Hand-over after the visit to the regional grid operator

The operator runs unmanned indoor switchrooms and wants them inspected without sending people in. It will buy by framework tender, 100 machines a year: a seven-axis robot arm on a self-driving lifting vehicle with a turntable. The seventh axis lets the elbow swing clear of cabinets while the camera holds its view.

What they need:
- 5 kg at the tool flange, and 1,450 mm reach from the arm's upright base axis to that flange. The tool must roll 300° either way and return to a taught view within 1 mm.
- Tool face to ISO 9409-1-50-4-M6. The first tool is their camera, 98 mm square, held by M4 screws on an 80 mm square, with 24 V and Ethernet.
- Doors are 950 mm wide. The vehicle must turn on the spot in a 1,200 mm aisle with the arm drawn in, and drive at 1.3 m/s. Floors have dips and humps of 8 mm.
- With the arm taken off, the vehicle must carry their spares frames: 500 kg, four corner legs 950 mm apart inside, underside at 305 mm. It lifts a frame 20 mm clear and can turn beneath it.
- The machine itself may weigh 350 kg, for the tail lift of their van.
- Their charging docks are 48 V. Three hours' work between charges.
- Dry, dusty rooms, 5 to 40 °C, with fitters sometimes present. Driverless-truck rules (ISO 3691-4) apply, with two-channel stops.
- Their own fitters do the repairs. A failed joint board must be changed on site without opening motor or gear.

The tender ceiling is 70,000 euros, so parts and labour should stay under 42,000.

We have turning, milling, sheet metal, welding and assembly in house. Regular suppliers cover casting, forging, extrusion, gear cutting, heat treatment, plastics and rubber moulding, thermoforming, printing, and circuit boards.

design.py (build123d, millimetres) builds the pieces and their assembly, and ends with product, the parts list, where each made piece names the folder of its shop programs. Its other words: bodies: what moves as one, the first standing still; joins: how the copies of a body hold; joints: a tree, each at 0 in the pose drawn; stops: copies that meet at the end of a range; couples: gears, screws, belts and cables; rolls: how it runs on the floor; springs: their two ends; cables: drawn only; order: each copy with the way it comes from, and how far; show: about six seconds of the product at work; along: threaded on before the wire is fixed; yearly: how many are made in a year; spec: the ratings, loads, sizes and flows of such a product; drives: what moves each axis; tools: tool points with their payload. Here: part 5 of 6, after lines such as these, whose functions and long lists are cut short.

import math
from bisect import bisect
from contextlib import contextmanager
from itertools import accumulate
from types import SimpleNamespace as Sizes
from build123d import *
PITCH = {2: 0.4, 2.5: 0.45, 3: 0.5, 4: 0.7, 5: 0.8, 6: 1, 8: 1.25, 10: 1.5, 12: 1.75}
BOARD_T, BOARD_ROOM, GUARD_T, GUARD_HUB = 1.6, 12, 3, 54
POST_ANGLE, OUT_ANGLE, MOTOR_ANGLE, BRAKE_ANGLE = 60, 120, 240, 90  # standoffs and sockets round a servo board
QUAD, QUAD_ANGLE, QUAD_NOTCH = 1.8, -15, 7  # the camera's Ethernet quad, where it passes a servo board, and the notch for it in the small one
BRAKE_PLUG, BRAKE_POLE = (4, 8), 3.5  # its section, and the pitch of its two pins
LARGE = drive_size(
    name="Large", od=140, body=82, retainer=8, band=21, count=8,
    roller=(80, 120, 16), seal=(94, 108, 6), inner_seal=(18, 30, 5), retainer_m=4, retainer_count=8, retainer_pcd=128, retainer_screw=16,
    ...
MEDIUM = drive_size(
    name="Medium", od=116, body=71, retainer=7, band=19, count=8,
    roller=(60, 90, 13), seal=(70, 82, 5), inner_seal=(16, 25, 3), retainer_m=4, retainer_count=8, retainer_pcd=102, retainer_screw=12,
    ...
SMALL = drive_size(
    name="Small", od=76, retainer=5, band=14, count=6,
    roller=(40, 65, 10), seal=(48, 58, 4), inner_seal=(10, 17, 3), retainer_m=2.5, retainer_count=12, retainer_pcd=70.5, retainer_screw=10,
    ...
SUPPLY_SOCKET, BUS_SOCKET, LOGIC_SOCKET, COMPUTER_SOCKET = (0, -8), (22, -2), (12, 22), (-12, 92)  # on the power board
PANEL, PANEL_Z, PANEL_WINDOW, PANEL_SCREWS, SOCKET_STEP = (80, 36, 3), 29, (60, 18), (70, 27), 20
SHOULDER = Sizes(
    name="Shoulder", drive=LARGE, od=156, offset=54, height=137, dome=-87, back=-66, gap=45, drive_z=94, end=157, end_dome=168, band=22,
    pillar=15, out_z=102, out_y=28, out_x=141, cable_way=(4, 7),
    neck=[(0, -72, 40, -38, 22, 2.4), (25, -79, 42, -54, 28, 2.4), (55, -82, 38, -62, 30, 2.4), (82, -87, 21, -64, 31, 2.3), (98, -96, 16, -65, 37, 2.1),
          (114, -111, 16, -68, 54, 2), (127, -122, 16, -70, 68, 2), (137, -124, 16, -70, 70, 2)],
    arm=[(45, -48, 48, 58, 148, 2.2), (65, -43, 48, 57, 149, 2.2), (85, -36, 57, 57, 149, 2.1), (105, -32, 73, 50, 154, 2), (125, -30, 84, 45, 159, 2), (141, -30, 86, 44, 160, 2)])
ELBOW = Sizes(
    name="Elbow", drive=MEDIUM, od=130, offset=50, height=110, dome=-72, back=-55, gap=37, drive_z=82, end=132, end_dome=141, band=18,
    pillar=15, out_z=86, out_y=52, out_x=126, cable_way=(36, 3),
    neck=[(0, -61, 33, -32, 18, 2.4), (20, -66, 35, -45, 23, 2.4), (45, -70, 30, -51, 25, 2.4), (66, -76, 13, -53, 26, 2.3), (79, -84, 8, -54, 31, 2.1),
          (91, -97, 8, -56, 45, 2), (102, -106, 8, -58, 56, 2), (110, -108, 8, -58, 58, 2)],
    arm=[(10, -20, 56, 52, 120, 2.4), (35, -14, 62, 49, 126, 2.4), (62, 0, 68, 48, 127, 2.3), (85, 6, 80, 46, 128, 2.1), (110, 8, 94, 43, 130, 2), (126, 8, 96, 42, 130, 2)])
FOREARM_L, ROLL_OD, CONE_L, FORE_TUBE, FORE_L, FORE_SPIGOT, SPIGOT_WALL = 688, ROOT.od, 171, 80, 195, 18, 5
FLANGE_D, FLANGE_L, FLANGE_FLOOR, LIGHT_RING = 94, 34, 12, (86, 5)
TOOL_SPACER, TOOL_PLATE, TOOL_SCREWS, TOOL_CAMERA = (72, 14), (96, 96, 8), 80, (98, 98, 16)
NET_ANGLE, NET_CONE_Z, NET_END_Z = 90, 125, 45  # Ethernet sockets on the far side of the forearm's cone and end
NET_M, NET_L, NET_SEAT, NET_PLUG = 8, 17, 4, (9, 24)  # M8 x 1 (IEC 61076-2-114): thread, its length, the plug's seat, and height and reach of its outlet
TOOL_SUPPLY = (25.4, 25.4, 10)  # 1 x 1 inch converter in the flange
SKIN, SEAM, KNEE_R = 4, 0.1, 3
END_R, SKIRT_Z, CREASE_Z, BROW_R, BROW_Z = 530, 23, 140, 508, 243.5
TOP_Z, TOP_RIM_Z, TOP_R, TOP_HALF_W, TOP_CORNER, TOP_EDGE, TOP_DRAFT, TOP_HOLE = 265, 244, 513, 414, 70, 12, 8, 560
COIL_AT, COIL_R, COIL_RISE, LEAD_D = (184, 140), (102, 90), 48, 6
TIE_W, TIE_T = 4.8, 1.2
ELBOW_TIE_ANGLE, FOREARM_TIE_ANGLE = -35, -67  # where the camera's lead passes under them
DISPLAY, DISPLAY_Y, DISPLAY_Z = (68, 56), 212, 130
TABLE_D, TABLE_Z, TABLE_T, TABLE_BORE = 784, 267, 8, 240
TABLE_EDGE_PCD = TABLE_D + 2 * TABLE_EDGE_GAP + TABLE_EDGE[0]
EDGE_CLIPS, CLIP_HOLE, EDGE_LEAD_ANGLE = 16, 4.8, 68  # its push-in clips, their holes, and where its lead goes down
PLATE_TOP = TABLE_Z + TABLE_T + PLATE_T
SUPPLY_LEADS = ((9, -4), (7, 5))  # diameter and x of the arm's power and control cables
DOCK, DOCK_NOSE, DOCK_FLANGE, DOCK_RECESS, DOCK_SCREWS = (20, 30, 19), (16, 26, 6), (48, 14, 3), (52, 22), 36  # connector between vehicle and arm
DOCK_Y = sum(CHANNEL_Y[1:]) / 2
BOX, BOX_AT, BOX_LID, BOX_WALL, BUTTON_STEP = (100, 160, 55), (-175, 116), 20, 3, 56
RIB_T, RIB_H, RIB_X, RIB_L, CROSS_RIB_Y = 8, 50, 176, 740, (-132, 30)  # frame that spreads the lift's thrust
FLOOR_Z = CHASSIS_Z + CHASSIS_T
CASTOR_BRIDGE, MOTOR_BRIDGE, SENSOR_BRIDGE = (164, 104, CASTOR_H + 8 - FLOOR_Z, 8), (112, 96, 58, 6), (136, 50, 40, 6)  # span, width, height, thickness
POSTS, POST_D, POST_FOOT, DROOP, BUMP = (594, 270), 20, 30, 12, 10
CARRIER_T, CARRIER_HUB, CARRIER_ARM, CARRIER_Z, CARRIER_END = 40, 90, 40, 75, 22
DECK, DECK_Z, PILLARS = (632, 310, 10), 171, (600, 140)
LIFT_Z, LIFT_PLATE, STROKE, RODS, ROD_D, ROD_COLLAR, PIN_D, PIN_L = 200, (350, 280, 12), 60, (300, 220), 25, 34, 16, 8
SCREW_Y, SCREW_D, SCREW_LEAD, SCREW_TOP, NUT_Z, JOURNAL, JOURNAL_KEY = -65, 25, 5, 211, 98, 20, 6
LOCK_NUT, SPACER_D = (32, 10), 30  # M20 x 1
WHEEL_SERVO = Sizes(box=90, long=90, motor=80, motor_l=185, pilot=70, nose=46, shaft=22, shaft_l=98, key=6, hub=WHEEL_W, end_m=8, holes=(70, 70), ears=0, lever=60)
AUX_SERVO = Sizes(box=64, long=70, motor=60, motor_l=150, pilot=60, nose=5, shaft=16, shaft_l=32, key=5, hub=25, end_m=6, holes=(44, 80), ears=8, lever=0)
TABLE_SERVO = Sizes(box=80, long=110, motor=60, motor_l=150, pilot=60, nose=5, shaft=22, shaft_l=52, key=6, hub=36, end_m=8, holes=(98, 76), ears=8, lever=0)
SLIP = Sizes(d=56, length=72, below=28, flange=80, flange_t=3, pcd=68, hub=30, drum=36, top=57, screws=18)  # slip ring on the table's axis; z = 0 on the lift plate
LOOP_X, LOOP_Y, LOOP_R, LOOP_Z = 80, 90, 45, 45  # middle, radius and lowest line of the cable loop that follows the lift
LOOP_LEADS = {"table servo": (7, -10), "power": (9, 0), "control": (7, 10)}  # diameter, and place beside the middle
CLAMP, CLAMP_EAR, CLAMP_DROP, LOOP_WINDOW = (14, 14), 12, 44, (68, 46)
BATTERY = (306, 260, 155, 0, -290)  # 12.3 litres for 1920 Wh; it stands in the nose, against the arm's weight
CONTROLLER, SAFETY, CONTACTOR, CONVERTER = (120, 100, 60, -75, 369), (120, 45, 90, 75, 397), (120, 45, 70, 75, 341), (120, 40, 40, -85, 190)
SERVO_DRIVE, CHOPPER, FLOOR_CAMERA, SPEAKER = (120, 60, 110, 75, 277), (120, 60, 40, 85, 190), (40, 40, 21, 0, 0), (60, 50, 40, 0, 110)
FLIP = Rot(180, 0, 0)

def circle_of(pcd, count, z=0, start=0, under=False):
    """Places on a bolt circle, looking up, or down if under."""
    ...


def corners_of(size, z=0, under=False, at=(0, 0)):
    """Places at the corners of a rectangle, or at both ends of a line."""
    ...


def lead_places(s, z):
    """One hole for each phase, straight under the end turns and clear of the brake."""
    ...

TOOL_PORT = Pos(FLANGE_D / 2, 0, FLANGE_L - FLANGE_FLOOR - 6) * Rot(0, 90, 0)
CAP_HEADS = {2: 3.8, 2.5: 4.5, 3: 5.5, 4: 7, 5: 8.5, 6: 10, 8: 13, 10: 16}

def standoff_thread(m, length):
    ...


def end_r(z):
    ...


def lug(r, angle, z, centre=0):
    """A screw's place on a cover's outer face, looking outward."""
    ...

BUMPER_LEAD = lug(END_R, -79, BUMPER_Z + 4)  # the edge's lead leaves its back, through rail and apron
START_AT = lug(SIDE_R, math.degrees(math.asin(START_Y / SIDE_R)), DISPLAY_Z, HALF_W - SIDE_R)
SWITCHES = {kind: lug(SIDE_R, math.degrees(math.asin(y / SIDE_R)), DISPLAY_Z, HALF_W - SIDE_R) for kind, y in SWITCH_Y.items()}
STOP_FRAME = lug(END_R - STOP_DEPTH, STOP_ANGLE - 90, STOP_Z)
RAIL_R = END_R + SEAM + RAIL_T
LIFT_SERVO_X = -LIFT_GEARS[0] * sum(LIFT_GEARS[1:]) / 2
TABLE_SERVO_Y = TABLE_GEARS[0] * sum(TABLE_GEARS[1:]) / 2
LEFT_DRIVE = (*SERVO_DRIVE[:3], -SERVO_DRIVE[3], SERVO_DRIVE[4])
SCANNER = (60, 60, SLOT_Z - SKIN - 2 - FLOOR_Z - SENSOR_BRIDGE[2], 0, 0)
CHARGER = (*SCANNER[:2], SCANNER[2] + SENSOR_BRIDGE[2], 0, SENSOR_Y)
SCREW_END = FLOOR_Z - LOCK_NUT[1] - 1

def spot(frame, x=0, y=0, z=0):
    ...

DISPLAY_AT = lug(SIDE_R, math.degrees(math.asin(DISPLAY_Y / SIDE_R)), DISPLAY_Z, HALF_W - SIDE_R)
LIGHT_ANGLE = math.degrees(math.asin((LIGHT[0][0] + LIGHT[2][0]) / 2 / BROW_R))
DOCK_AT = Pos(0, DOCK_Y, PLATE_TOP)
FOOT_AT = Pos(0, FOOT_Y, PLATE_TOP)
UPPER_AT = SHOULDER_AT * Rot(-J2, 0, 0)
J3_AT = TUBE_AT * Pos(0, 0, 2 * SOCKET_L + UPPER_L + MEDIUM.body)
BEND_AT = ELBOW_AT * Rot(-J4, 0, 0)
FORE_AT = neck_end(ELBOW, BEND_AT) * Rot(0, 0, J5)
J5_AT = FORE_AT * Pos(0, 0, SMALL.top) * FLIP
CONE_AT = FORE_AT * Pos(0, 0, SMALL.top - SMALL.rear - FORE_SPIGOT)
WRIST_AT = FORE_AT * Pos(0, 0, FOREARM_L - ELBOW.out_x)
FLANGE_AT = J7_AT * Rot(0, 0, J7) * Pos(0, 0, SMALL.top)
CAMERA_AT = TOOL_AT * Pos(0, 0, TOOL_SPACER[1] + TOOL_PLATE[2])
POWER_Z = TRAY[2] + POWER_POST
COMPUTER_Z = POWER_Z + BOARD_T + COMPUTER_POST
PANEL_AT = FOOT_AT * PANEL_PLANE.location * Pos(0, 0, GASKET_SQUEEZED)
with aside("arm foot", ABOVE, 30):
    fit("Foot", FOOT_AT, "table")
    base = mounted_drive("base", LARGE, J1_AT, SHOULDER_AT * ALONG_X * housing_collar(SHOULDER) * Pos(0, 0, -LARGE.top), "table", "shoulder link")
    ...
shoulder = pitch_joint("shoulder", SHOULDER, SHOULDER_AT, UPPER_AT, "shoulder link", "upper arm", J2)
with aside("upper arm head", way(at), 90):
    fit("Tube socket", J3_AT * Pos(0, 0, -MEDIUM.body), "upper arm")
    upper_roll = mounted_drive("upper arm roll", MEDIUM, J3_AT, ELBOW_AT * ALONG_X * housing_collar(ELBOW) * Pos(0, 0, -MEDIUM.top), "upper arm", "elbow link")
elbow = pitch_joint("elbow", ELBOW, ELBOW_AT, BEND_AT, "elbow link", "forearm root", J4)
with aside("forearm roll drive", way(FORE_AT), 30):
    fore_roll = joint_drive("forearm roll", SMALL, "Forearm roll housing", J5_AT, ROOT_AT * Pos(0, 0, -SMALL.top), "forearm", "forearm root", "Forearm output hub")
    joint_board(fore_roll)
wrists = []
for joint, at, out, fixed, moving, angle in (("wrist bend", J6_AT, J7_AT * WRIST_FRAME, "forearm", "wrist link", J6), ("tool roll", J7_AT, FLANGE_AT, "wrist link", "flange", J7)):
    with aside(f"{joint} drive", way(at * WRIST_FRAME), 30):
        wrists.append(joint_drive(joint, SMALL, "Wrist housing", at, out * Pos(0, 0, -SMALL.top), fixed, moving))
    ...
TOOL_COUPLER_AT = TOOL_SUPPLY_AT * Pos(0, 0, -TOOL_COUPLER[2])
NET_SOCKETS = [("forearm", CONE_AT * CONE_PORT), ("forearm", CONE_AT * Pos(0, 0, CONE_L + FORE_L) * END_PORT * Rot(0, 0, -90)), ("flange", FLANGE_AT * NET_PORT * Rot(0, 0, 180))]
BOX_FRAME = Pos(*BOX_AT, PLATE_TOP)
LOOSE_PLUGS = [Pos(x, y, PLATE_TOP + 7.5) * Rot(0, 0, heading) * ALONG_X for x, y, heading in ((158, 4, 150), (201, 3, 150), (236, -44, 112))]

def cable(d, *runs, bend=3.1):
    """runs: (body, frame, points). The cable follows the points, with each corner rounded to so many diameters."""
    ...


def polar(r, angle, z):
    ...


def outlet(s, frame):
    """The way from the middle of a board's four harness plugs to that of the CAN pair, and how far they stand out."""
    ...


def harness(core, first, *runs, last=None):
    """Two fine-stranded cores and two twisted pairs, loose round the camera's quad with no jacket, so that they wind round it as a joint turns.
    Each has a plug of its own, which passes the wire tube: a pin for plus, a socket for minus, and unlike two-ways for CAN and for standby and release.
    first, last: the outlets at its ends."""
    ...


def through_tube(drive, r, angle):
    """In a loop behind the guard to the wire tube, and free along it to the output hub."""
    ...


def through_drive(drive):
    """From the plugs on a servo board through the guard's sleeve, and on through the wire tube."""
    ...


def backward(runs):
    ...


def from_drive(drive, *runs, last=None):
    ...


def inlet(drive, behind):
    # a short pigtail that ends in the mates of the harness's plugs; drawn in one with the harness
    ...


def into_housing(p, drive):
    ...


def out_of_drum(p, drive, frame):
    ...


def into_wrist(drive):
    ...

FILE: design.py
for drive in (base, shoulder, upper_roll, elbow, fore_roll, *wrists):
    s = drive.size
    for hole in lead_places(s, s.rear):
        cable(s.lead, (drive.fixed, drive.at * hole, [(0, 0, s.rear - s.floor - s.winding_gap), (0, 0, 0)]))
    cable(2, (drive.fixed, drive.at, [polar(r, BRAKE_ANGLE, s.rear - 6) for r in (s.brake / 2, s.brake_plug_r - BRAKE_PLUG[0] / 2)]))
POWER_TOP = POWER_Z + BOARD_T
FOREARM_EXIT = "forearm", WRIST_AT, [(0, 0, -62)]

harness(LARGE.core, outlet(LARGE, FOOT_AT), ("table", FOOT_AT, [(*BUS_SOCKET, POWER_TOP), (*BUS_SOCKET, 30)]), inlet(base, True))
from_drive(base, into_housing(SHOULDER, shoulder), inlet(shoulder, False))
from_drive(shoulder, out_of_drum(SHOULDER, shoulder, UPPER_AT), inlet(upper_roll, True))
from_drive(upper_roll, into_housing(ELBOW, elbow), inlet(elbow, False))
from_drive(elbow, out_of_drum(ELBOW, elbow, BEND_AT), *backward(through_drive(fore_roll)), last=outlet(SMALL, J5_AT))
harness(SMALL.core, (J5_AT.x_axis.direction, 0), ("forearm", J5_AT, inlet(fore_roll, True)[2][::-1]), ("forearm", CONE_AT, [(0, 0, CONE_L)]), FOREARM_EXIT,
        into_wrist(wrists[0]), inlet(wrists[0], False))
from_drive(wrists[0], into_wrist(wrists[1]), inlet(wrists[1], False))
from_drive(wrists[1], ("flange", TOOL_COUPLER_AT, [(0, 0, 0)]))
cable(3, ("flange", FLANGE_AT * TOOL_PORT, [(0, 0, (TOOL_SUPPLY[0] - FLANGE_D) / 2), (0, 0, -17)]))


def from_dock(x, y, z):
    return "table", DOCK_AT, [(x, y, DOCK[2]), (x, y, z)]


for x in (-LARGE.pole / 2, LARGE.pole / 2):
    cable(LARGE.core, from_dock(x, 7, 31), ("table", FOOT_AT * Pos(x, 0), [(*SUPPLY_SOCKET, 31), (*SUPPLY_SOCKET, POWER_TOP)]))
cable(3, from_dock(5, -8, 40), ("table", FOOT_AT, [(*LOGIC_SOCKET, 40), (*LOGIC_SOCKET, POWER_TOP)]))
cable(4, from_dock(-5, -8, 40), ("table", FOOT_AT, [(-SOCKET_STEP, y, z) for y, z in ((-10, 40), (22, 40), (34, PANEL_Z - 1))]),  # both stop channels and the start button
      ("table", PANEL_AT, [(-SOCKET_STEP, 1, PANEL[2] - 10)]))
cable(4, ("table", FOOT_AT, [(*COMPUTER_SOCKET, z) for z in (POWER_TOP, COMPUTER_Z)]))


def from_computer(x, y):
    """Down from an Ethernet port, and under the computer to y."""
    return "table", FOOT_AT, [(x, 58, COMPUTER_Z), (x, 58, 22), (x, y, 22)]


def on_axis(drive):
    return through_tube(drive, GUARD_HUB / 3, QUAD_ANGLE)


def round_board(drive):
    """Past a servo board's rim, or through its notch, and into the wire tube."""
    s = drive.size
    r = s.board / 2 + (-QUAD if s is SMALL else 2 * QUAD)
    return [(drive.fixed, drive.at, [polar(r, QUAD_ANGLE, z) for z in (s.board_z + 8, s.tube_end)]), *on_axis(drive)]


def through_pitch(p, drive, frame):
    body, at, run = into_housing(p, drive)
    return [(body, at, run[:-1]), *round_board(drive), out_of_drum(p, drive, frame)]


def through_wrist(drive):
    return [into_wrist(drive), (drive.fixed, drive.at, [(SMALL.inlet_r, 0, SMALL.rear - 3)]), *round_board(drive)]


def behind_socket(k):
    return *NET_SOCKETS[k], [(0, 0, -NET_L - 10), (0, 0, -NET_L)]


cable(3, from_computer(SOCKET_STEP, 98), ("table", PANEL_AT, [(SOCKET_STEP, 0, z) for z in (-16, PANEL[2] - 10)]))  # the spare lead's Ethernet
# The camera's Ethernet is a star quad of fine-stranded PTFE cores. It lies on the axis of all seven joints, amid the harness, so that their whole ranges only twist it.
# At each board it is laced to the harness and parted by an inline plug that passes the wire tube; drawn in one length
cable(QUAD, from_computer(0, 30), ("table", FOOT_AT, [(0, 30, 50)]), *on_axis(base), *through_pitch(SHOULDER, shoulder, UPPER_AT),
      ("upper arm", J3_AT, inlet(upper_roll, True)[2][:1]), *on_axis(upper_roll), *through_pitch(ELBOW, elbow, BEND_AT), *backward(on_axis(fore_roll)), behind_socket(0))
cable(QUAD, *backward([behind_socket(1)]), FOREARM_EXIT, *through_wrist(wrists[0]), *through_wrist(wrists[1]),
      ("flange", FLANGE_AT, [(0, y, 3) for y in (0, NET_L + 10 - FLANGE_D / 2)]), behind_socket(2))


# ---------------------------------------------------------------- inside the vehicle
def wire(d, *points, then=()):
    cable(d, ("frame", Pos(), points), *then)


def into(frame, z, run=40):
    """Up to the back of a part on a cover, along its axis."""
    return "frame", frame, [(0, 0, z - run), (0, 0, z)]


def top_of(unit, dx, dy=0):
    return unit[3] + dx, unit[4] + dy, FLOOR_Z + unit[2]


def side_of(unit, side, x, z):
    """A terminal on the face that looks toward side along y."""
    return x, unit[4] + side * unit[1] / 2, z


def end_of(unit, end, y, z):
    return unit[3] + end * unit[0] / 2, y, z


def rising(point, z):
    return point, (*point[:2], z)


def through_loop(lead, before, after):
    """A chain-grade cable hangs in a U between the clamps on deck and lift. It rolls 30 mm at five diameters' radius or more, and is neither twisted nor pulled."""
    d, x = LOOP_LEADS[lead][0], LOOP_X + LOOP_LEADS[lead][1]
    turns = [math.radians(angle) for angle in range(15, 180, 30)]
    bow = [(x, LOOP_Y + LOOP_R * math.cos(t) / math.cos(turns[0]), LOOP_Z + LOOP_R - LOOP_R * math.sin(t) / math.cos(turns[0])) for t in turns]
    wire(d, *before, (x, LOOP_Y + LOOP_R, LANE_Z), (x, LOOP_Y + LOOP_R, DECK_Z - CLAMP_DROP), *bow,
         then=[("lift", Pos(), [(x, LOOP_Y - LOOP_R, LIFT_Z - CLAMP_DROP), (x, LOOP_Y - LOOP_R, OVER_DECK), *after])])


def along_rib(side, z, *ys):
    """Tied along the top of a side rib."""
    return [(side * (RIB_X + 2), y, z) for y in ys]


def to_nose(x, y, z):
    """From the safety controller over the deck."""
    return end_of(SAFETY, 1, y, z), *rising((x - 60, y, z), OVER_DECK), (x - 40, 270, OVER_DECK), (x, 200, OVER_DECK), (x, -200, OVER_DECK), (x - 40, -270, OVER_DECK)


LANE_Z, OVER_DECK, CHANNEL_Z, SLIP_LEAD_Z = 162, 191, TABLE_Z + TABLE_T + 6, 262
LEFT = Rot(0, 0, 180)
# Power
wire(11, end_of(CONTACTOR, 1, 341, 97), *along_rib(1, 97, 341, -140), (192, -215, 124), (192, -270, 124), end_of(BATTERY, 1, -270, 124))
wire(9, end_of(CHARGER, 1, 455, 109), *along_rib(1, 109, 455, -140), (192, -215, 142), (192, -320, 142), end_of(BATTERY, 1, -320, 142))
wire(4, end_of(BATTERY, -1, -212, 165), (-290, -212, 165), then=[into(LEFT * SWITCHES["Main"], -40, 30)])
wire(8, side_of(CONTACTOR, -1, 100, 95), side_of(SERVO_DRIVE, 1, 100, 95))
wire(8, *rising(top_of(CONTACTOR, -45, -6), 136), (-60, 335, 136), side_of(LEFT_DRIVE, 1, -60, 136))
wire(6, side_of(SERVO_DRIVE, -1, 92, 60), side_of(CHOPPER, 1, 92, 60))
wire(5, end_of(CONTACTOR, -1, 341, 62), (-4, 341, 62), (-4, 190, 62), end_of(CONVERTER, 1, 190, 62))
wire(4, end_of(CONVERTER, 1, 200, 70), (4, 200, 70), (4, 330, 70), end_of(CONTROLLER, 1, 330, 70))
wire(4, end_of(CONVERTER, 1, 180, 54), (0, 180, 54), (0, 397, 54), end_of(SAFETY, -1, 397, 54))
wire(6, side_of(SAFETY, -1, 75, 90), side_of(CONTACTOR, 1, 75, 90))  # contactor coils, mirror contacts, standby and release cores
# To the arm and the table's servo: through the loop, then riding on the lift above the deck
through_loop("power", rising(top_of(CONTACTOR, 5), LANE_Z), [(70, -12, OVER_DECK), (25, -12, OVER_DECK)])
through_loop("control", rising(top_of(SAFETY, 15), LANE_Z), [(90, -23, OVER_DECK), (16, -23, OVER_DECK)])
through_loop("table servo", [side_of(SERVO_DRIVE, -1, 70, 135), (70, 230, 135), (70, 180, LANE_Z)],
             [(-90, 45, OVER_DECK), *rising((-90, TABLE_SERVO_Y, LIFT_Z - TABLE_SERVO.long + (TABLE_SERVO.box + TABLE_SERVO.motor) / 2), OVER_DECK)[::-1]])
for d, x in SUPPLY_LEADS:  # from the slip ring's rotor, with slack to fit the socket
    bow = math.copysign(62, x)
    slack = [(*corner, SLIP_LEAD_Z) for corner in ((x, -math.sqrt(SLIP.hub**2 / 4 - x * x)), (x, -45), (bow, -45), (bow, -2))]
    cable(d, ("table", Pos(), [*slack, (x, 48, SLIP_LEAD_Z + 5), (x, 84, CHANNEL_Z), (x, DOCK_Y - DOCK[1] / 2, CHANNEL_Z)]))
# Wheels and lift
MOTOR_X, MOTOR_END = (POSTS[0] - CARRIER_T - WHEEL_SERVO.box) / 2, WHEEL_SERVO.box / 2 + WHEEL_SERVO.motor_l
wire(7, end_of(SERVO_DRIVE, 1, 277, 122), (MOTOR_X, 277, 122), then=[("right carrier", Pos(), [(MOTOR_X, MOTOR_END, 122)])])
wire(7, end_of(LEFT_DRIVE, -1, 277, 94), *along_rib(-1, 94, 277, -150), (-RIB_X, -270, 122), (-MOTOR_X, -270, 122), then=[("left carrier", Pos(), [(-MOTOR_X, -MOTOR_END, 122)])])
wire(7, side_of(LEFT_DRIVE, -1, LIFT_SERVO_X, 90), (LIFT_SERVO_X, 160, 90), (LIFT_SERVO_X, 120, 78),
     *rising((LIFT_SERVO_X, 70, 78), FLOOR_Z + MOTOR_BRIDGE[2] + AUX_SERVO.long - (AUX_SERVO.box + AUX_SERVO.motor) / 2))
# Field bus and 24 V, in one line from the right drive to the safety controller
wire(4, end_of(SERVO_DRIVE, -1, 277, 125), end_of(LEFT_DRIVE, 1, 277, 125))
wire(4, side_of(LEFT_DRIVE, 1, -100, 80), side_of(CONTROLLER, -1, -100, 80))
wire(4, end_of(CONTROLLER, 1, 405, 80), end_of(SAFETY, -1, 405, 80))
# Speaker, floor camera, display and lights
wire(4, end_of(CONTROLLER, 1, 350, 84), (-2, 350, 84), (-2, 170, 84), (-2, 150, 66), side_of(SPEAKER, 1, -2, 66))
wire(4, end_of(CONTROLLER, 1, 360, 84), (6, 360, 84), (6, 80, 84), (6, 55, 98), *rising(top_of(FLOOR_CAMERA, 6, 10), 98)[::-1])
wire(4, *rising(top_of(CONTROLLER, 54, -13), 148), (230, 356, 148), (240, 250, 157), (300, 208, 157), then=[into(DISPLAY_AT, -SKIN - 14)])
STRIPS = [lug(end_r(221), angle, 221) for angle in (-90 - LIGHT_ANGLE, LIGHT_ANGLE - 98, LIGHT_ANGLE - 82, 82 - LIGHT_ANGLE, 98 - LIGHT_ANGLE, 90 + LIGHT_ANGLE)]
wire(3, end_of(CONTROLLER, -1, 397, 85), *rising((-162, 397, 85), 221), then=[into(Rot(0, 0, 8) * STRIPS[-1], -SKIN - 4)])
for start, middle, end in zip(STRIPS[::2], ([(0, -460, 221)], [(345, -290, 221), (345, 290, 221)], [(0, 460, 221)]), STRIPS[1::2]):  # from light to light
    cable(3, ("frame", start, into(start, -SKIN - 4)[2][::-1]), ("frame", Pos(), middle), into(end, -SKIN - 4))
# Scanner, stops, bumpers, table edge, the right cover's green button and the two brake switches
wire(5, *to_nose(266, 380, 124), (226, -305, 170), then=[into(STOP_FRAME, -40, 55)])
wire(5, *to_nose(258, 388, 124), *rising((200, -412, OVER_DECK), 110), (150, -455, 110), (SCANNER[0] / 2, -455, 110))
wire(3, *to_nose(250, 396, 124), *rising((185, -396, OVER_DECK), 60), (150, -432, 46), (85, -432, 44), then=[into(BUMPER_LEAD, RAIL_R - END_R)])
wire(5, *rising(top_of(SAFETY, -35, -12), 150), (-200, 385, 150), then=[into(LEFT * STOP_FRAME, -40, 55)])
wire(3, side_of(SAFETY, 1, 30, 60), (30, 430, 60), (-84, 430, 44), then=[into(LEFT * BUMPER_LEAD, RAIL_R - END_R)])
wire(3, *rising(top_of(SAFETY, 45, -12), 155), *rising((175, 385, 155), 215), *rising(polar(TABLE_EDGE_PCD / 2, EDGE_LEAD_ANGLE, 235), TOP_Z))
wire(3, *rising(top_of(SAFETY, 30, -18), 142), (160, 366, 142), (245, 366, 142), (254, 262, 168), (310, 195, 168), then=[into(START_AT, -40, 30)])
wire(4, *rising(top_of(CONTACTOR, -30, -14), 156), (-200, 327, 156), (-260, 215, 156), then=[into(LEFT * SWITCHES["Release"], -40, 30)])
wire(4, end_of(LEFT_DRIVE, -1, 277, DISPLAY_Z), (-215, 277, DISPLAY_Z), (-260, 180, DISPLAY_Z), then=[into(LEFT * SWITCHES["Tow"], -40, 30)])


# ---------------------------------------------------------------- outside: button box, spare leads and the camera's lead
def from_plug(k):
    return "table", PANEL_AT, [(k * SOCKET_STEP, 0, PANEL[2] + z) for z in (46, 72)]


def coil(r, start, turns):
    """A lead that lies in rounds on the plate and leans on the foot, eight corners to the turn."""
    count = round(8 * abs(turns))
    rounds = [polar(r + 3 * math.sin(k), start + math.copysign(45 * k, turns), TIE_T + LEAD_D / 2 + 1.1 * LEAD_D * k / 8) for k in range(count + 1)]
    return "table", Pos(*COIL_AT, PLATE_TOP), [(x, y, z + COIL_RISE * min(x / r, 0) ** 2) for x, y, z in rounds]


def to_plug(k):
    return "table", LOOSE_PLUGS[k], [(0, 0, 66), (0, 0, 42)]


def from_net_plug(k, run=15):
    return *NET_SOCKETS[k], [(NET_PLUG[1] + x, 0, NET_SEAT + NET_PLUG[0]) for x in (0, run)]


LYING = PLATE_TOP + 0.6 * LEAD_D
cable(LEAD_D, from_plug(-1), ("table", Pos(), [(-90, 350, LYING), (BOX_AT[0], 295, LYING)]), ("table", BOX_FRAME, [(0, y, PANEL_Z) for y in (120, 60)] + [(0, BUTTON_STEP / 2 + 7.5, 38)]))
cable(4, ("table", BOX_FRAME, [(0, side * (BUTTON_STEP / 2 - 7.5), 38) for side in (1, -1)]))
cable(LEAD_D, from_plug(1), ("table", Pos(), [(90, 345, LYING), (150, 285, LYING)]), coil(COIL_R[0], 80, -3.25), ("table", Pos(), [(250, 70, LYING + 14), (200, 45, LYING + 8)]), to_plug(2))
cable(LEAD_D, ("table", LOOSE_PLUGS[1], to_plug(1)[2][::-1]), coil(COIL_R[1], 200, -4.75),
      ("table", Pos(), [(160, 95, PLATE_TOP + 30), (155, 185, PLATE_TOP + 10), (118, 228, PLATE_TOP + 7), (88, 210, PLATE_TOP + 7), (88, 48, PLATE_TOP + 7)]), to_plug(0))
# The camera's lead lies outside only between the forearm's two sockets, and from the flange to the camera: neither length crosses a joint.
HUG = LEAD_D / 2 + 0.2
BIGHT = [polar(r, angle, z) for r, angle, z in ((ROLL_OD / 2 + HUG, NET_ANGLE, 80), (ROLL_OD / 2 + HUG, NET_ANGLE, 39), (49, NET_ANGLE - 19, 23), (50, 42, 23), (50, 13, 23),
                                                (49, ELBOW_TIE_ANGLE + 19, 23))]  # round the roll housing
cable(LEAD_D, from_net_plug(0), ("forearm", FORE_AT, [*BIGHT, *[polar(ROLL_OD / 2 + HUG, ELBOW_TIE_ANGLE, z) for z in (39, 65)], polar(50, -59, 100), polar(47, -72, 170), polar(44, -85, 250),
                                                      polar(44, -84, 320), *[polar(FORE_TUBE / 2 + HUG, FOREARM_TIE_ANGLE, z) for z in (405, 440)], polar(45, -45, 465), polar(45, -10, 480), polar(50, 20, 487)]),
      *backward([from_net_plug(1)]))
cable(4, from_net_plug(2, 3), ("flange", CAMERA_AT, [(0, -TOOL_CAMERA[1] / 2 - y, TOOL_CAMERA[2] / 2) for y in (16, 0)]))
cable(4, ("flange", FLANGE_AT * TOOL_PORT, [(0, 0, 10), (0, 0, 24)]), ("flange", CAMERA_AT, [(x, 0, TOOL_CAMERA[2] / 2) for x in (FLANGE_D / 2 + 24, TOOL_CAMERA[0] / 2)]))


# ================================================================ the list of pieces
ALUMINIUM, HARD_ALUMINIUM, SHEET_ALUMINIUM, CASTING = "aluminium 6061-T6", "aluminium 7075-T6", "aluminium 5052-H32", "aluminium A356"
PLATE_STEEL, SHAFT_STEEL, STAINLESS, RUBBER = "mild steel S235", "steel C45", "stainless steel 304", "rubber EPDM"
FRAME_STEEL, ALLOY_STEEL = "structural steel S355", "alloy steel 42CrMo4"
ANODISED, TUBE_GREY, SOCKET_GREY = "#1c1e1f anodised", "#142022 anodised", "#272c2d anodised"
ARM_PAINT, BAND_GREY, COVER_BLACK, COVER_WHITE = "#212829 paint", "#363a3a rubber", "#121716 plastic", "#d5dad2 plastic"


def made(folder, material, finish, **more):
    return {"folder": folder, "material": material, "finish": finish, **more}


def bought(name, material, finish, grams, **more):
    return {"bought": name, "material": material, "finish": finish, "grams": grams, **more}


def thread(m, at, length, male=False, pitch=None):
    return {"male": male, "d": m, "pitch": pitch or PITCH[m], "from": spot(at), "to": spot(at, z=-length)}


def bought_standoff(m, length, stud):
    threads = [thread(m, Pos(), stud, male=True), thread(m, Pos(0, 0, length), standoff_thread(m, length))]
    return bought(f"hexagon standoff M{m} x {length}, male stud {stud}", "brass", "brass", round(0.007 * CAP_HEADS[m] ** 2 * length, 1), threads=threads)


def roller_name(s):
    return "crossed roller bearing %g x %g x %g, split outer ring" % s.roller


def ball_name(s):
    return "thin section ball bearing %g x %g x %g, sealed" % s.ball


def tail_name(s):
    return "thin section ball bearing %g x %g x %g" % s.tail


def gear_name(s):
    return f"strain wave reducer, {s.series} cup component set {s.gear} with hollow wave generator, {s.ratio} to 1, {s.gear_rated} N m"


def motor_name(s):
    return f"frameless torque motor {s.stator} x {s.stack}, bore {s.rotor}, {s.torque} N m, 48 V {s.amps} A"


def brake_name(s):
    return f"spring-applied brake {s.hold} N m, 48 V, bore {s.shaft[1]}"


PIECES = {
    "Large drive housing": made("large_drive_housing", ALUMINIUM, ANODISED),
    "Large bearing retainer": made("large_bearing_retainer", ALUMINIUM, ANODISED),
    "Large output hub": made("large_output_hub", HARD_ALUMINIUM, "aluminium"),
    "Large clamp disc": made("large_clamp_disc", ALLOY_STEEL, "blackened steel"),
    "Large cup clamp": made("large_cup_clamp", SHAFT_STEEL, "blackened steel"),
    "Large wire tube": made("large_wire_tube", STAINLESS, "stainless steel"),
    "Large motor shield": made("large_motor_shield", ALUMINIUM, "aluminium"),
    "Large rotor shaft": made("large_rotor_shaft", SHAFT_STEEL, "blackened steel"),
    "Large servo board": made("large_servo_board", "FR4", "green plastic"),
    "Large cable guard": made("large_cable_guard", STAINLESS, "stainless steel"),
    "Large gap band": made("large_gap_band", RUBBER, BAND_GREY),
    "Large output bearing outer": bought(roller_name(LARGE), "bearing steel", "ground steel", LARGE.grams.roller[0]),
    "Large ball bearing outer": bought(ball_name(LARGE), "bearing steel", "ground steel", 15),
    "Large output bearing inner": bought(roller_name(LARGE), "bearing steel", "ground steel", LARGE.grams.roller[1]),
    "Large ball bearing inner": bought(ball_name(LARGE), "bearing steel", "ground steel", 11),
    "Large circular spline": bought(gear_name(LARGE), "alloy steel", "grey steel", LARGE.grams.gear[0]),
    "Large flexspline": bought(gear_name(LARGE), "alloy steel", "bright steel", LARGE.grams.gear[1]),
    "Large wave generator": bought(gear_name(LARGE), "alloy steel", "bright steel", LARGE.grams.gear[2]),
    "Large stator stack": bought(motor_name(LARGE), "laminated silicon steel", "steel", LARGE.grams.motor[0]),
    "Large stator windings": bought(motor_name(LARGE), "copper, potted", "copper", LARGE.grams.motor[1]),
    "Large rotor": bought(motor_name(LARGE), "steel with magnets", "nickel", LARGE.grams.motor[2]),
    "Large brake": bought(brake_name(LARGE), "steel", "blackened steel", LARGE.grams.brake[0]),
    "Large brake disc": bought(brake_name(LARGE), "steel", "steel", LARGE.grams.brake[1]),
    "Large preload spring": bought(f"slotted disc spring for a {LARGE.ball[1]} mm ball bearing", "spring steel", "blackened steel", 0.5, flexible=True),
    "Large harness sleeve": bought(f"slit rubber grommet for four wires, for a {LARGE.sleeve} mm hole", "silicone rubber", "grey rubber", 1),
    "Large lip seal": bought("shaft seal %g x %g x %g, NBR" % LARGE.seal, "rubber NBR", "black rubber", 12),
    "Large inner seal": bought("shaft seal %g x %g x %g, FKM, without spring" % LARGE.inner_seal, "rubber FKM", "black rubber", 4),
    "Large motor encoder ring": bought(f"magnetic encoder ring {LARGE.rings[0]}, incremental", "steel", "blackened steel", 26),
    "Large absolute encoder ring": bought(f"magnetic encoder ring {LARGE.rings[1]}, absolute 19 bit", "steel", "blackened steel", 20),
    "Large tail bearing outer": bought(tail_name(LARGE), "bearing steel", "ground steel", 2.2),
    "Large tail bearing inner": bought(tail_name(LARGE), "bearing steel", "ground steel", 1.8),
    "Large motor plug": bought("wire-to-board connector, 3 floating contacts of 40 A, keyed", "PA6", "yellow plastic", 6),
    "Large brake plug": bought("wire-to-board connector, 2 floating contacts of 3 A, keyed, stack height %g" % (LARGE.rear - LARGE.board_z), "PA6", "white plastic", 1.6),
    "Medium drive housing": made("medium_drive_housing", ALUMINIUM, ANODISED),
    "Medium bearing retainer": made("medium_bearing_retainer", ALUMINIUM, ANODISED),
    "Medium output hub": made("medium_output_hub", HARD_ALUMINIUM, "aluminium"),
    "Medium clamp disc": made("medium_clamp_disc", ALLOY_STEEL, "blackened steel"),
    "Medium cup clamp": made("medium_cup_clamp", SHAFT_STEEL, "blackened steel"),
    "Medium wire tube": made("medium_wire_tube", STAINLESS, "stainless steel"),
    "Medium motor shield": made("medium_motor_shield", ALUMINIUM, "aluminium"),
    "Medium rotor shaft": made("medium_rotor_shaft", SHAFT_STEEL, "blackened steel"),
    "Medium servo board": made("medium_servo_board", "FR4", "green plastic"),
    "Medium cable guard": made("medium_cable_guard", STAINLESS, "stainless steel"),
    "Medium gap band": made("medium_gap_band", RUBBER, BAND_GREY),
    "Medium output bearing outer": bought(roller_name(MEDIUM), "bearing steel", "ground steel", MEDIUM.grams.roller[0]),
    "Medium ball bearing outer": bought(ball_name(MEDIUM), "bearing steel", "ground steel", 13),
    "Medium output bearing inner": bought(roller_name(MEDIUM), "bearing steel", "ground steel", MEDIUM.grams.roller[1]),
    "Medium ball bearing inner": bought(ball_name(MEDIUM), "bearing steel", "ground steel", 9),
    "Medium circular spline": bought(gear_name(MEDIUM), "alloy steel", "grey steel", MEDIUM.grams.gear[0]),
    "Medium flexspline": bought(gear_name(MEDIUM), "alloy steel", "bright steel", MEDIUM.grams.gear[1]),
    "Medium wave generator": bought(gear_name(MEDIUM), "alloy steel", "bright steel", MEDIUM.grams.gear[2]),
    "Medium stator stack": bought(motor_name(MEDIUM), "laminated silicon steel", "steel", MEDIUM.grams.motor[0]),
    "Medium stator windings": bought(motor_name(MEDIUM), "copper, potted", "copper", MEDIUM.grams.motor[1]),
    "Medium rotor": bought(motor_name(MEDIUM), "steel with magnets", "nickel", MEDIUM.grams.motor[2]),
    "Medium brake": bought(brake_name(MEDIUM), "steel", "blackened steel", MEDIUM.grams.brake[0]),
    "Medium brake disc": bought(brake_name(MEDIUM), "steel", "steel", MEDIUM.grams.brake[1]),
    "Medium preload spring": bought(f"slotted disc spring for a {MEDIUM.ball[1]} mm ball bearing", "spring steel", "blackened steel", 0.45, flexible=True),
    "Medium harness sleeve": bought(f"slit rubber grommet for four wires, for a {MEDIUM.sleeve} mm hole", "silicone rubber", "grey rubber", 1),
    "Medium lip seal": bought("shaft seal %g x %g x %g, NBR" % MEDIUM.seal, "rubber NBR", "black rubber", 7),
    "Medium inner seal": bought("shaft seal %g x %g x %g, FKM, without spring" % MEDIUM.inner_seal, "rubber FKM", "black rubber", 1.6),
    "Medium motor encoder ring": bought(f"magnetic encoder ring {MEDIUM.rings[0]}, incremental", "steel", "blackened steel", 21),
    "Medium absolute encoder ring": bought(f"magnetic encoder ring {MEDIUM.rings[1]}, absolute 19 bit", "steel", "blackened steel", 17),
    "Medium tail bearing outer": bought(tail_name(MEDIUM), "bearing steel", "ground steel", 2),
    "Medium tail bearing inner": bought(tail_name(MEDIUM), "bearing steel", "ground steel", 1.5),
    "Medium motor plug": bought("wire-to-board connector, 3 floating contacts of 20 A, keyed", "PA6", "yellow plastic", 3),
    "Medium brake plug": bought("wire-to-board connector, 2 floating contacts of 3 A, keyed, stack height %g" % (MEDIUM.rear - MEDIUM.board_z), "PA6", "white plastic", 1.4),
    "Small bearing retainer": made("small_bearing_retainer", ALUMINIUM, ANODISED),
    "Small output hub": made("small_output_hub", HARD_ALUMINIUM, "aluminium"),
    "Forearm output hub": made("forearm_output_hub", HARD_ALUMINIUM, "aluminium"),
    "Small clamp disc": made("small_clamp_disc", ALLOY_STEEL, "blackened steel"),
    "Small cup clamp": made("small_cup_clamp", SHAFT_STEEL, "blackened steel"),
    "Small wire tube": made("small_wire_tube", STAINLESS, "stainless steel"),
    "Small motor shield": made("small_motor_shield", ALUMINIUM, "aluminium"),
    "Small rotor shaft": made("small_rotor_shaft", SHAFT_STEEL, "blackened steel"),
    "Small servo board": made("small_servo_board", "FR4", "green plastic"),
    "Small cable guard": made("small_cable_guard", STAINLESS, "stainless steel"),
    "Small gap band": made("small_gap_band", RUBBER, BAND_GREY),
    "Small output bearing outer": bought(roller_name(SMALL), "bearing steel", "ground steel", SMALL.grams.roller[0]),
    "Small ball bearing outer": bought(ball_name(SMALL), "bearing steel", "ground steel", 4),
    "Small output bearing inner": bought(roller_name(SMALL), "bearing steel", "ground steel", SMALL.grams.roller[1]),
    "Small ball bearing inner": bought(ball_name(SMALL), "bearing steel", "ground steel", 3),
    "Small circular spline": bought(gear_name(SMALL), "alloy steel", "grey steel", SMALL.grams.gear[0]),
    "Small flexspline": bought(gear_name(SMALL), "alloy steel", "bright steel", SMALL.grams.gear[1]),
    "Small wave generator": bought(gear_name(SMALL), "alloy steel", "bright steel", SMALL.grams.gear[2]),
    "Small stator stack": bought(motor_name(SMALL), "laminated silicon steel", "steel", SMALL.grams.motor[0]),
    "Small stator windings": bought(motor_name(SMALL), "copper, potted", "copper", SMALL.grams.motor[1]),
    "Small rotor": bought(motor_name(SMALL), "steel with magnets", "nickel", SMALL.grams.motor[2]),
    "Small brake": bought(brake_name(SMALL), "steel", "blackened steel", SMALL.grams.brake[0]),
    "Small brake disc": bought(brake_name(SMALL), "steel", "steel", SMALL.grams.brake[1]),
    "Small preload spring": bought(f"slotted disc spring for a {SMALL.ball[1]} mm ball bearing", "spring steel", "blackened steel", 0.28, flexible=True),

    "Small harness sleeve": bought(f"slit rubber grommet for four wires, for a {SMALL.sleeve} mm hole", "silicone rubber", "grey rubber", 1),
    "Small lip seal": bought("shaft seal %g x %g x %g, NBR" % SMALL.seal, "rubber NBR", "black rubber", 3),
    "Small inner seal": bought("shaft seal %g x %g x %g, FKM, without spring" % SMALL.inner_seal, "rubber FKM", "black rubber", 0.9),
    "Small motor encoder ring": bought(f"magnetic encoder ring {SMALL.rings[0]}, incremental", "steel", "blackened steel", 11),
    "Small absolute encoder ring": bought(f"magnetic encoder ring {SMALL.rings[1]}, absolute 19 bit", "steel", "blackened steel", 9),
    "Small tail bearing outer": bought(tail_name(SMALL), "bearing steel", "ground steel", 0.8),
    "Small tail bearing inner": bought(tail_name(SMALL), "bearing steel", "ground steel", 0.5),
    "Small motor plug": bought("wire-to-board connector, 3 floating contacts of 20 A, keyed", "PA6", "yellow plastic", 2.5),
    "Small brake plug": bought("wire-to-board connector, 2 floating contacts of 3 A, keyed, stack height %g" % (SMALL.rear - SMALL.board_z), "PA6", "white plastic", 1.2),
    "Encoder reader": bought("magnetic encoder read head, surface mount, 3.3 V, SPI", "epoxy", "black plastic", 0.2),
    "Foot": made("foot", CASTING, ARM_PAINT),
    "Controller tray": made("controller_tray", SHEET_ALUMINIUM, "aluminium"),
    "Power board": made("power_board", "FR4", "green plastic"),
    "Panel gasket": made("panel_gasket", RUBBER, "black rubber"),
    "Connector panel": made("connector_panel", SHEET_ALUMINIUM, ANODISED),
    "Computer": bought("single-board computer with heat spreader, two CAN and two Ethernet ports, 5 V 10 W", "aluminium", "aluminium", 90),
    "Thermal pad": bought("soft thermal gap pad 44 x 38 x 2, 3 W/mK, self-adhesive on one face", "silicone rubber", "grey rubber", 9),
    "Panel socket": bought("M12 panel socket, 8 pins, keyed", "brass", "nickel", 14, threads=[thread(12, Pos(0, 0, z), length, male=True, pitch=1) for z, length in ((0, 10), (10, 7))]),
    "Panel plug": bought("M12 cable plug, 8 pins, keyed", "PA6", "black plastic", 16, threads=[thread(12, Pos(0, 0, 6), 6, pitch=1)]),
    "Orange plug": bought("M12 circular connector plug, orange", "PA6", "#f06a14 plastic", 16),
    "Blue plug": bought("M12 circular connector plug, blue", "PA6", "#1f8fe0 plastic", 16),
    "Green plug": bought("M12 circular connector plug, green", "PA6", "#12b45a plastic", 16),
    "Tool socket": bought("M8 circular connector, panel socket", "brass", "nickel", 6, threads=[thread(8, Pos(), 17, male=True, pitch=1)]),
    "Ethernet socket": bought("M8 circular connector, Ethernet panel socket, 4 pins, D-coded, IP67", "brass", "nickel", 6, threads=[thread(NET_M, Pos(0, 0, z), length, male=True, pitch=1) for z, length in ((0, NET_L), (10, 7))]),
    "Ethernet plug": bought("M8 circular connector, angled Ethernet cable plug, 4 pins, D-coded, IP67", "PA6", "black plastic", 6, threads=[thread(NET_M, Pos(0, 0, 6), 6, pitch=1)]),
    "Shoulder housing": made("shoulder_housing", CASTING, ARM_PAINT),
    "Shoulder cap": made("shoulder_cap", ALUMINIUM, ARM_PAINT),
    "Shoulder cap seal": bought("O-ring 146 x 2, NBR", "rubber NBR", "black rubber", 1.8),
    "Shoulder drum": made("shoulder_drum", CASTING, ARM_PAINT),
    "Shoulder drum cap": made("shoulder_drum_cap", ALUMINIUM, ARM_PAINT),
    "Shoulder band": made("shoulder_band", RUBBER, BAND_GREY),
    "Elbow housing": made("elbow_housing", CASTING, ARM_PAINT),
    "Elbow cap": made("elbow_cap", ALUMINIUM, ARM_PAINT),
    "Elbow cap seal": bought("O-ring 120 x 2, NBR", "rubber NBR", "black rubber", 1.4),
    "Elbow drum": made("elbow_drum", CASTING, ARM_PAINT),
    "Elbow drum cap": made("elbow_drum_cap", ALUMINIUM, ARM_PAINT),
    "Elbow band": made("elbow_band", RUBBER, BAND_GREY),
    "Wrist housing": made("wrist_housing", CASTING, ARM_PAINT),
    "Wrist cap": made("wrist_cap", ALUMINIUM, ARM_PAINT),
    "Wrist cap seal": bought("O-ring 86 x 2, NBR", "rubber NBR", "black rubber", 1.0),
    "Centre plug": bought("sealing plug 18 mm, head 24, orange", "silicone rubber", "#e8601c plastic", 1),
    "Tube socket": made("tube_socket", ALUMINIUM, SOCKET_GREY),
    "Upper arm tube": made("upper_arm_tube", ALUMINIUM, TUBE_GREY),
    "Forearm roll housing": made("forearm_roll_housing", ALUMINIUM, ANODISED),
    "Forearm cone": made("forearm_cone", ALUMINIUM, TUBE_GREY),
    "Forearm tube": made("forearm_tube", ALUMINIUM, TUBE_GREY),
    "Forearm end": made("forearm_end", ALUMINIUM, ANODISED),
    "Tool flange": made("tool_flange", ALUMINIUM, ANODISED),
    "Tool spacer": made("tool_spacer", ALUMINIUM, ANODISED),
    "Tool plate": made("tool_plate", ALUMINIUM, ANODISED),
    "Forearm band": made("forearm_band", RUBBER, BAND_GREY),
    "Light ring": made("light_ring", "acrylic", "#1769b0 plastic"),
    "Tool camera": bought("smart camera with ring light, 24 V 6 W", "aluminium", "aluminium", 320),
    "Upper arm tie": bought("cable tie 4.8 x 300, two end to end", "PA6", "white plastic", 2),
    "Elbow tie": bought("cable tie 4.8 x 370", "PA6", "white plastic", 2),
    "Forearm tie": bought("cable tie 4.8 x 250, two end to end", "PA6", "white plastic", 2),
    "Wrist tie": bought("cable tie 4.8 x 360", "PA6", "white plastic", 2),
    "Coil strap": bought("hook-and-loop strap 40 x 180", "nylon webbing", "black plastic", 3, flexible=True),
    "Coil tie": bought("cable tie 4.8 x 200", "PA6", "black plastic", 1),
    "Nose": made("nose", "ABS", COVER_BLACK),
    "Apron": made("apron", "ABS", COVER_WHITE),
    "Right side cover": made("right_side_cover", "ABS", COVER_WHITE),
    "Left side cover": made("left_side_cover", "ABS", COVER_WHITE),
    "Side belt": made("side_belt", "ABS", COVER_BLACK),
    "Top cover": made("top_cover", "ABS", COVER_WHITE),
    "Slot floor": made("slot_floor", "ABS", COVER_BLACK),
    "Slot roof": made("slot_roof", "ABS", COVER_BLACK),
    "Slot wall": made("slot_wall", "ABS", COVER_BLACK),
    "Right light lens": made("right_light_lens", "PC", "#b4c6dc plastic"),
    "Left light lens": made("left_light_lens", "PC", "#b4c6dc plastic"),
    "Stop well": made("stop_well", "ABS", "#a89a1c plastic"),
    "Bumper": bought("safety edge 19 x 13 with contact strip, on its curved rail, 920 long", "rubber EPDM", "#2a2d2d rubber", 200),
    "Bumper rail": bought("safety edge 19 x 13 with contact strip, on its curved rail, 920 long", "aluminium", "#7d847f paint", 160),
    "Table edge": bought("safety edge 10 x 10 with contact strip and push-in clips, 2507 long, sensitive to its ends, trips at 2 mm and 25 N, overtravel 3 mm to 140 N", "rubber EPDM", "black rubber", 180),
    "Sill strip": bought("rubbing strip 18 x 6, self-adhesive, 644 long", "rubber EPDM", "#7d847f rubber", 85),
    "Supply clamp": bought("split two-screw cable clamp for 7, 9 and 7 mm", "PA6", "black plastic", 8),
    "Cable hanger": made("cable_hanger", PLATE_STEEL, "black paint"),
    "Slip ring": bought("slip ring 56 x 72 with flange, 60 V, 2 x 40 A and 10 x 5 A with a shielded CAN pair, with leads", "aluminium", "black paint", 290),
    "Slip ring rotor": bought("slip ring 56 x 72 with flange, 60 V, 2 x 40 A and 10 x 5 A with a shielded CAN pair, with leads", "aluminium", "aluminium", 210, threads=[thread(3, at, 8) for at in circle_of(SLIP.screws, 2, SLIP.top)]),
    "Slip ring driver": made("slip_ring_driver", STAINLESS, "stainless steel"),
    "LED strip": bought("LED strip 24 V 3 W, self-adhesive", "PC", "white plastic", 12),
    "Display": bought("status display module 24 V 2 W", "PC", "#14306e plastic", 70),
    "Chassis": made("chassis", FRAME_STEEL, "black paint"),
    "Cover post": made("cover_post", ALUMINIUM, "aluminium"),
    "Castor bridge": made("castor_bridge", PLATE_STEEL, "black paint"),
    "Motor bridge": made("motor_bridge", PLATE_STEEL, "black paint"),
    "Sensor bridge": made("sensor_bridge", PLATE_STEEL, "black paint"),
    "Cover bracket": made("cover_bracket", PLATE_STEEL, "black paint"),
    "Deck": made("deck", PLATE_STEEL, "black paint"),
    "Lift plate": made("lift_plate", PLATE_STEEL, "black paint"),
    "Turntable": made("turntable", PLATE_STEEL, "black paint"),
    "Control hood": made("control_hood", "galvanised steel DX51D", "zinc steel"),
    "Bearing seat": made("bearing_seat", PLATE_STEEL, "blackened steel"),
    "Wheel carrier": made("wheel_carrier", HARD_ALUMINIUM, "aluminium"),
    "Carrier bush": made("carrier_bush", "phosphor bronze", "bronze"),
    "Wheel spring": made("wheel_spring", "spring steel", "blackened steel"),
    "Adapter plate": made("adapter_plate", ALUMINIUM, "aluminium"),
    "Guide post": made("guide_post", SHAFT_STEEL, "blackened steel"),
    "Lift rod": made("lift_rod", SHAFT_STEEL, "ground steel"),
    "Nut carrier": made("nut_carrier", SHAFT_STEEL, "blackened steel"),
    "Lift gear": made("lift_gear", SHAFT_STEEL, "blackened steel"),
    "Lift pinion": made("lift_pinion", SHAFT_STEEL, "blackened steel"),
    "Table pinion": made("table_pinion", SHAFT_STEEL, "blackened steel"),
    "Ring gear": made("ring_gear", ALLOY_STEEL, "blackened steel"),
    "Battery": bought("lithium iron phosphate battery 48 V 40 Ah, with fuse, protection board, thermistor, main relay, plugs and a charge port that is dead until the charger docks", "aluminium", "black paint", 19000),
    "Vehicle controller": bought("vehicle controller with WLAN and antenna, 24 V 25 W", "aluminium", "aluminium", 800),
    "Safety controller": bought("two-channel safety controller 24 V 5 W, PL e, with test pulses, monitored reset, delayed outputs and safety protocol on CAN", "PC", "yellow plastic", 350),
    "Contactor unit": bought("twin contactor 48 V 100 A with mirror contacts, 60 A, 40 A, 10 A and two 2 A fuses and precharge", "PC", "grey plastic", 700),
    "Converter": bought("DC converter 48 V to 24 V 240 W", "aluminium", "aluminium", 350),
    "Servo drive": bought("two-axis servo drive 48 V, 2 x 50 A peak, with 24 V logic supply, brake outputs, brake release inputs and safely limited speed, set by safety protocol on CAN", "aluminium", "black paint", 1000),
    "Floor camera": bought("code-reading camera with light, looks down, 24 V 3 W", "aluminium", "black paint", 70),
    "Speaker": bought("cased speaker 8 ohm 5 W", "PC", "black plastic", 110),
    "Laser scanner": bought("safety laser scanner 270 degrees, 24 V 4 W", "PC", "#1c2624 plastic", 250),
    "Charging contacts": bought("charging contact block 60 V 40 A", "aluminium", "copper", 380),
    "Castor plate": bought("swivel castor, top plate 77 x 67, 75 x 32 polyurethane, 300 kg", "zinc steel", "zinc steel", 230),
    "Castor fork": bought("swivel castor, top plate 77 x 67, 75 x 32 polyurethane, 300 kg", "zinc steel", "zinc steel", 260),
    "Castor wheel": bought("swivel castor, top plate 77 x 67, 75 x 32 polyurethane, 300 kg", "PA6", "grey plastic", 260),
    "Wheel servo": bought("servo motor 48 V 750 W with brake, latching hand release, two-channel safety encoder and right-angle planetary gearbox 20 to 1", "steel", "black paint", 6900, threads=[thread(6, at, 14) for at in corners_of(WHEEL_SERVO.holes)]),
    "Wheel servo shaft": bought("servo motor 48 V 750 W with brake, latching hand release, two-channel safety encoder and right-angle planetary gearbox 20 to 1", "steel", "bright steel", 560, threads=[thread(8, Pos(0, 0, WHEEL_SERVO.shaft_l), 22)]),
    "Lift servo": bought("servo motor 48 V 400 W with brake, multi-turn absolute encoder and right-angle planetary gearbox 10 to 1", "steel", "black paint", 3400),
    "Lift servo shaft": bought("servo motor 48 V 400 W with brake, multi-turn absolute encoder and right-angle planetary gearbox 10 to 1", "steel", "bright steel", 180, threads=[thread(6, Pos(0, 0, AUX_SERVO.shaft_l), 22)]),
    "Table servo": bought("servo motor 48 V 400 W with brake, multi-turn absolute encoder and right-angle planetary gearbox 80 to 1, 120 N m", "steel", "black paint", 5600),
    "Table servo shaft": bought("servo motor 48 V 400 W with brake, multi-turn absolute encoder and right-angle planetary gearbox 80 to 1, 120 N m", "steel", "bright steel", 350, threads=[thread(8, Pos(0, 0, TABLE_SERVO.shaft_l), 22)]),
    "Wheel centre": bought("drive wheel 200 x 50, polyurethane on cast iron, bore 22 with keyway", "cast iron", "grey paint", 3500),
    "Wheel tyre": bought("drive wheel 200 x 50, polyurethane on cast iron, bore 22 with keyway", "polyurethane", "#8a4a20 plastic", 520),
    "Ball screw": bought("ball screw and nut 25 x 5, thread 122 long, 16.9 kN, end M20 x 1", "bearing steel", "bright steel", 620, threads=[thread(JOURNAL, Pos(0, 0, SCREW_END) * FLIP, LOCK_NUT[1] + 3, male=True, pitch=1)]),
    "Ball nut": bought("ball screw and nut 25 x 5, thread 122 long, 16.9 kN, end M20 x 1", "bearing steel", "grey steel", 368),
    "Screw support": bought("axial angular contact ball bearing ZKLF 2068, 20 x 68 x 28, two rows, for bolting on, sealed, 26 kN, static 47 kN", "bearing steel", "ground steel", 510),
    "Screw support race": bought("axial angular contact ball bearing ZKLF 2068, 20 x 68 x 28, two rows, for bolting on, sealed, 26 kN, static 47 kN", "bearing steel", "ground steel", 100),
    "Screw spacer": bought("hardened and ground spacer ring 20 x 30 x 5", "steel", "ground steel", 15),
    "Screw lock nut": bought("precision slotted lock nut M20 x 1, 32 x 10, with locking pins", "steel", "blackened steel", 36, threads=[thread(JOURNAL, Pos(0, 0, LOCK_NUT[1]), LOCK_NUT[1], pitch=1)]),
    "Guide bush": made("guide_bush", "phosphor bronze", "bronze"),
    "Side rib": made("side_rib", FRAME_STEEL, "black paint"),
    "Cross rib": made("cross_rib", FRAME_STEEL, "black paint"),
    "Stop back": made("stop_back", PLATE_STEEL, "black paint"),
    "Table skirt": made("table_skirt", PLATE_STEEL, "black paint"),
    "Table rest": made("table_rest", ALUMINIUM, "aluminium"),
    "Rest lining": bought("brake lining disc 32 x 3, friction 0.4", "phenolic laminate", "#3a332c plastic", 5),
    "Brake chopper": bought("brake chopper with resistor, 60 V, 40 A peak, with thermal cut-out", "aluminium", "aluminium", 550),
    "Supply socket": bought("blind-mate drawer connector, socket, 2 x 50 A and 12 signal contacts, keyed", "PA6", "black plastic", 28),
    "Supply plug": bought("blind-mate drawer connector, plug, 2 x 50 A and 12 signal contacts, keyed", "PA6", "black plastic", 22),
    "Tool supply": bought("DC converter module 48 V to 24 V 30 W, current-limited, with input fuse and leads", "aluminium", "nickel", 18),
    "Tool coupler": bought("isolated CAN repeater module 24 V 0.5 W, potted, 120 ohm terminator on each side, with supply feed-through and leads", "epoxy", "black plastic", 7),
    "Main button body": bought("latching on-off push button 22 mm, 1 NO", "PA6", "black plastic", 42, threads=[thread(22, Pos(), 14, male=True, pitch=1.5)]),
    "Main button head": bought("latching on-off push button 22 mm, 1 NO", "PA6", "black plastic", 10),
    "Release button body": bought("hold-to-run push button 22 mm, flush, yellow, 1 NO and 1 NC", "PA6", "black plastic", 42, threads=[thread(22, Pos(), 14, male=True, pitch=1.5)]),
    "Release button head": bought("hold-to-run push button 22 mm, flush, yellow, 1 NO and 1 NC", "PA6", "yellow plastic", 10),
    "Tow button body": bought("key selector switch 22 mm, three positions, one with spring return, 2 NO and 1 NC", "PA6", "black plastic", 48, threads=[thread(22, Pos(), 14, male=True, pitch=1.5)]),
    "Tow button head": bought("key selector switch 22 mm, three positions, one with spring return, 2 NO and 1 NC", "zinc", "chrome", 22),
    "Slewing inner ring": bought("bolted crossed roller bearing 160 x 295 x 35, static 173 kN, both rings counterbored", "bearing steel", "ground steel", 4900),
    "Slewing outer ring": bought("bolted crossed roller bearing 160 x 295 x 35, static 173 kN, both rings counterbored", "bearing steel", "ground steel", 6500),
    "Button box": bought("enclosure 160 x 100 x 75 with clear latched lid, IP65", "ABS", "#b9c2b6 plastic", 130),
    "Button box lid": bought("enclosure 160 x 100 x 75 with clear latched lid, IP65", "PC", "clear", 65),
    "Stop button body": bought("low emergency stop switch 22 mm, flat 40 mm head, latching, 2 NC", "PA6", "black plastic", 42, threads=[thread(22, Pos(), 14, male=True, pitch=1.5)]),
    "Stop button head": bought("low emergency stop switch 22 mm, flat 40 mm head, latching, 2 NC", "PA6", "#e01018 plastic", 12),
    "Halt button body": bought("emergency stop switch 22 mm, 30 mm head, latching, 2 NC", "PA6", "black plastic", 42, threads=[thread(22, Pos(), 14, male=True, pitch=1.5)]),
    "Halt button head": bought("emergency stop switch 22 mm, 30 mm head, latching, 2 NC", "PA6", "#e01018 plastic", 12),
    "Start button body": bought("push button 22 mm, green, 1 NO", "PA6", "black plastic", 42, threads=[thread(22, Pos(), 14, male=True, pitch=1.5)]),
    "Start button head": bought("push button 22 mm, green, 1 NO", "PA6", "#0f9a6c plastic", 12),
    "Button nut": bought("panel nut M22 x 1.5", "PA6", "grey plastic", 4, threads=[thread(22, Pos(0, 0, 6), 6, pitch=1.5)]),
    "End washer M8": bought("hardened shaft end washer 8.4 x 32 x 4", "steel", "blackened steel", 24),
    "End washer M6": bought("hardened shaft end washer 6.4 x 24 x 3", "steel", "blackened steel", 10),
    "Dowel pin": {"bought": "ISO2338 4x10"},
    "Foot dowel": {"bought": "ISO2338 6x16"},
    "Button screw M5x10": {"bought": "ISO7380 M5x10", "finish": "stainless steel"},
    "Button screw M5x12": {"bought": "ISO7380 M5x12", "finish": "stainless steel"},
    "Button screw M6x35": {"bought": "ISO7380 M6x35", "finish": "blackened steel"},
    "Button screw M8x12": {"bought": "ISO7380 M8x12", "finish": "blackened steel"},
    "Cap screw M2.5x10": {"bought": "ISO4762 M2.5x10", "finish": "blackened steel"},
    "Cap screw M2.5x6": {"bought": "ISO4762 M2.5x6", "finish": "blackened steel"},
    "Cap screw M2.5x16": {"bought": "ISO4762 M2.5x16", "finish": "blackened steel"},
    "Cap screw M3x6": {"bought": "ISO4762 M3x6", "finish": "blackened steel"},
    "Cap screw M3x8": {"bought": "ISO4762 M3x8", "finish": "blackened steel"},
    "Cap screw M4x12": {"bought": "ISO4762 M4x12", "finish": "blackened steel"},
    "Cap screw M4x16": {"bought": "ISO4762 M4x16", "finish": "blackened steel"},
    "Cap screw M4x25": {"bought": "ISO4762 M4x25", "finish": "blackened steel"},
    "Cap screw M5x10": {"bought": "ISO4762 M5x10", "finish": "blackened steel"},
    "Cap screw M5x12": {"bought": "ISO4762 M5x12", "finish": "blackened steel"},
    "Cap screw M5x16": {"bought": "ISO4762 M5x16", "finish": "blackened steel"},
    "Cap screw M5x30": {"bought": "ISO4762 M5x30", "finish": "blackened steel"},
    "Cap screw M6x16": {"bought": "ISO4762 M6x16", "finish": "blackened steel"},
    "Cap screw M6x20": {"bought": "ISO4762 M6x20", "finish": "blackened steel"},
    "Cap screw M6x25": {"bought": "ISO4762 M6x25", "finish": "blackened steel"},
    "Cap screw M6x50": {"bought": "ISO4762 M6x50", "finish": "blackened steel"},
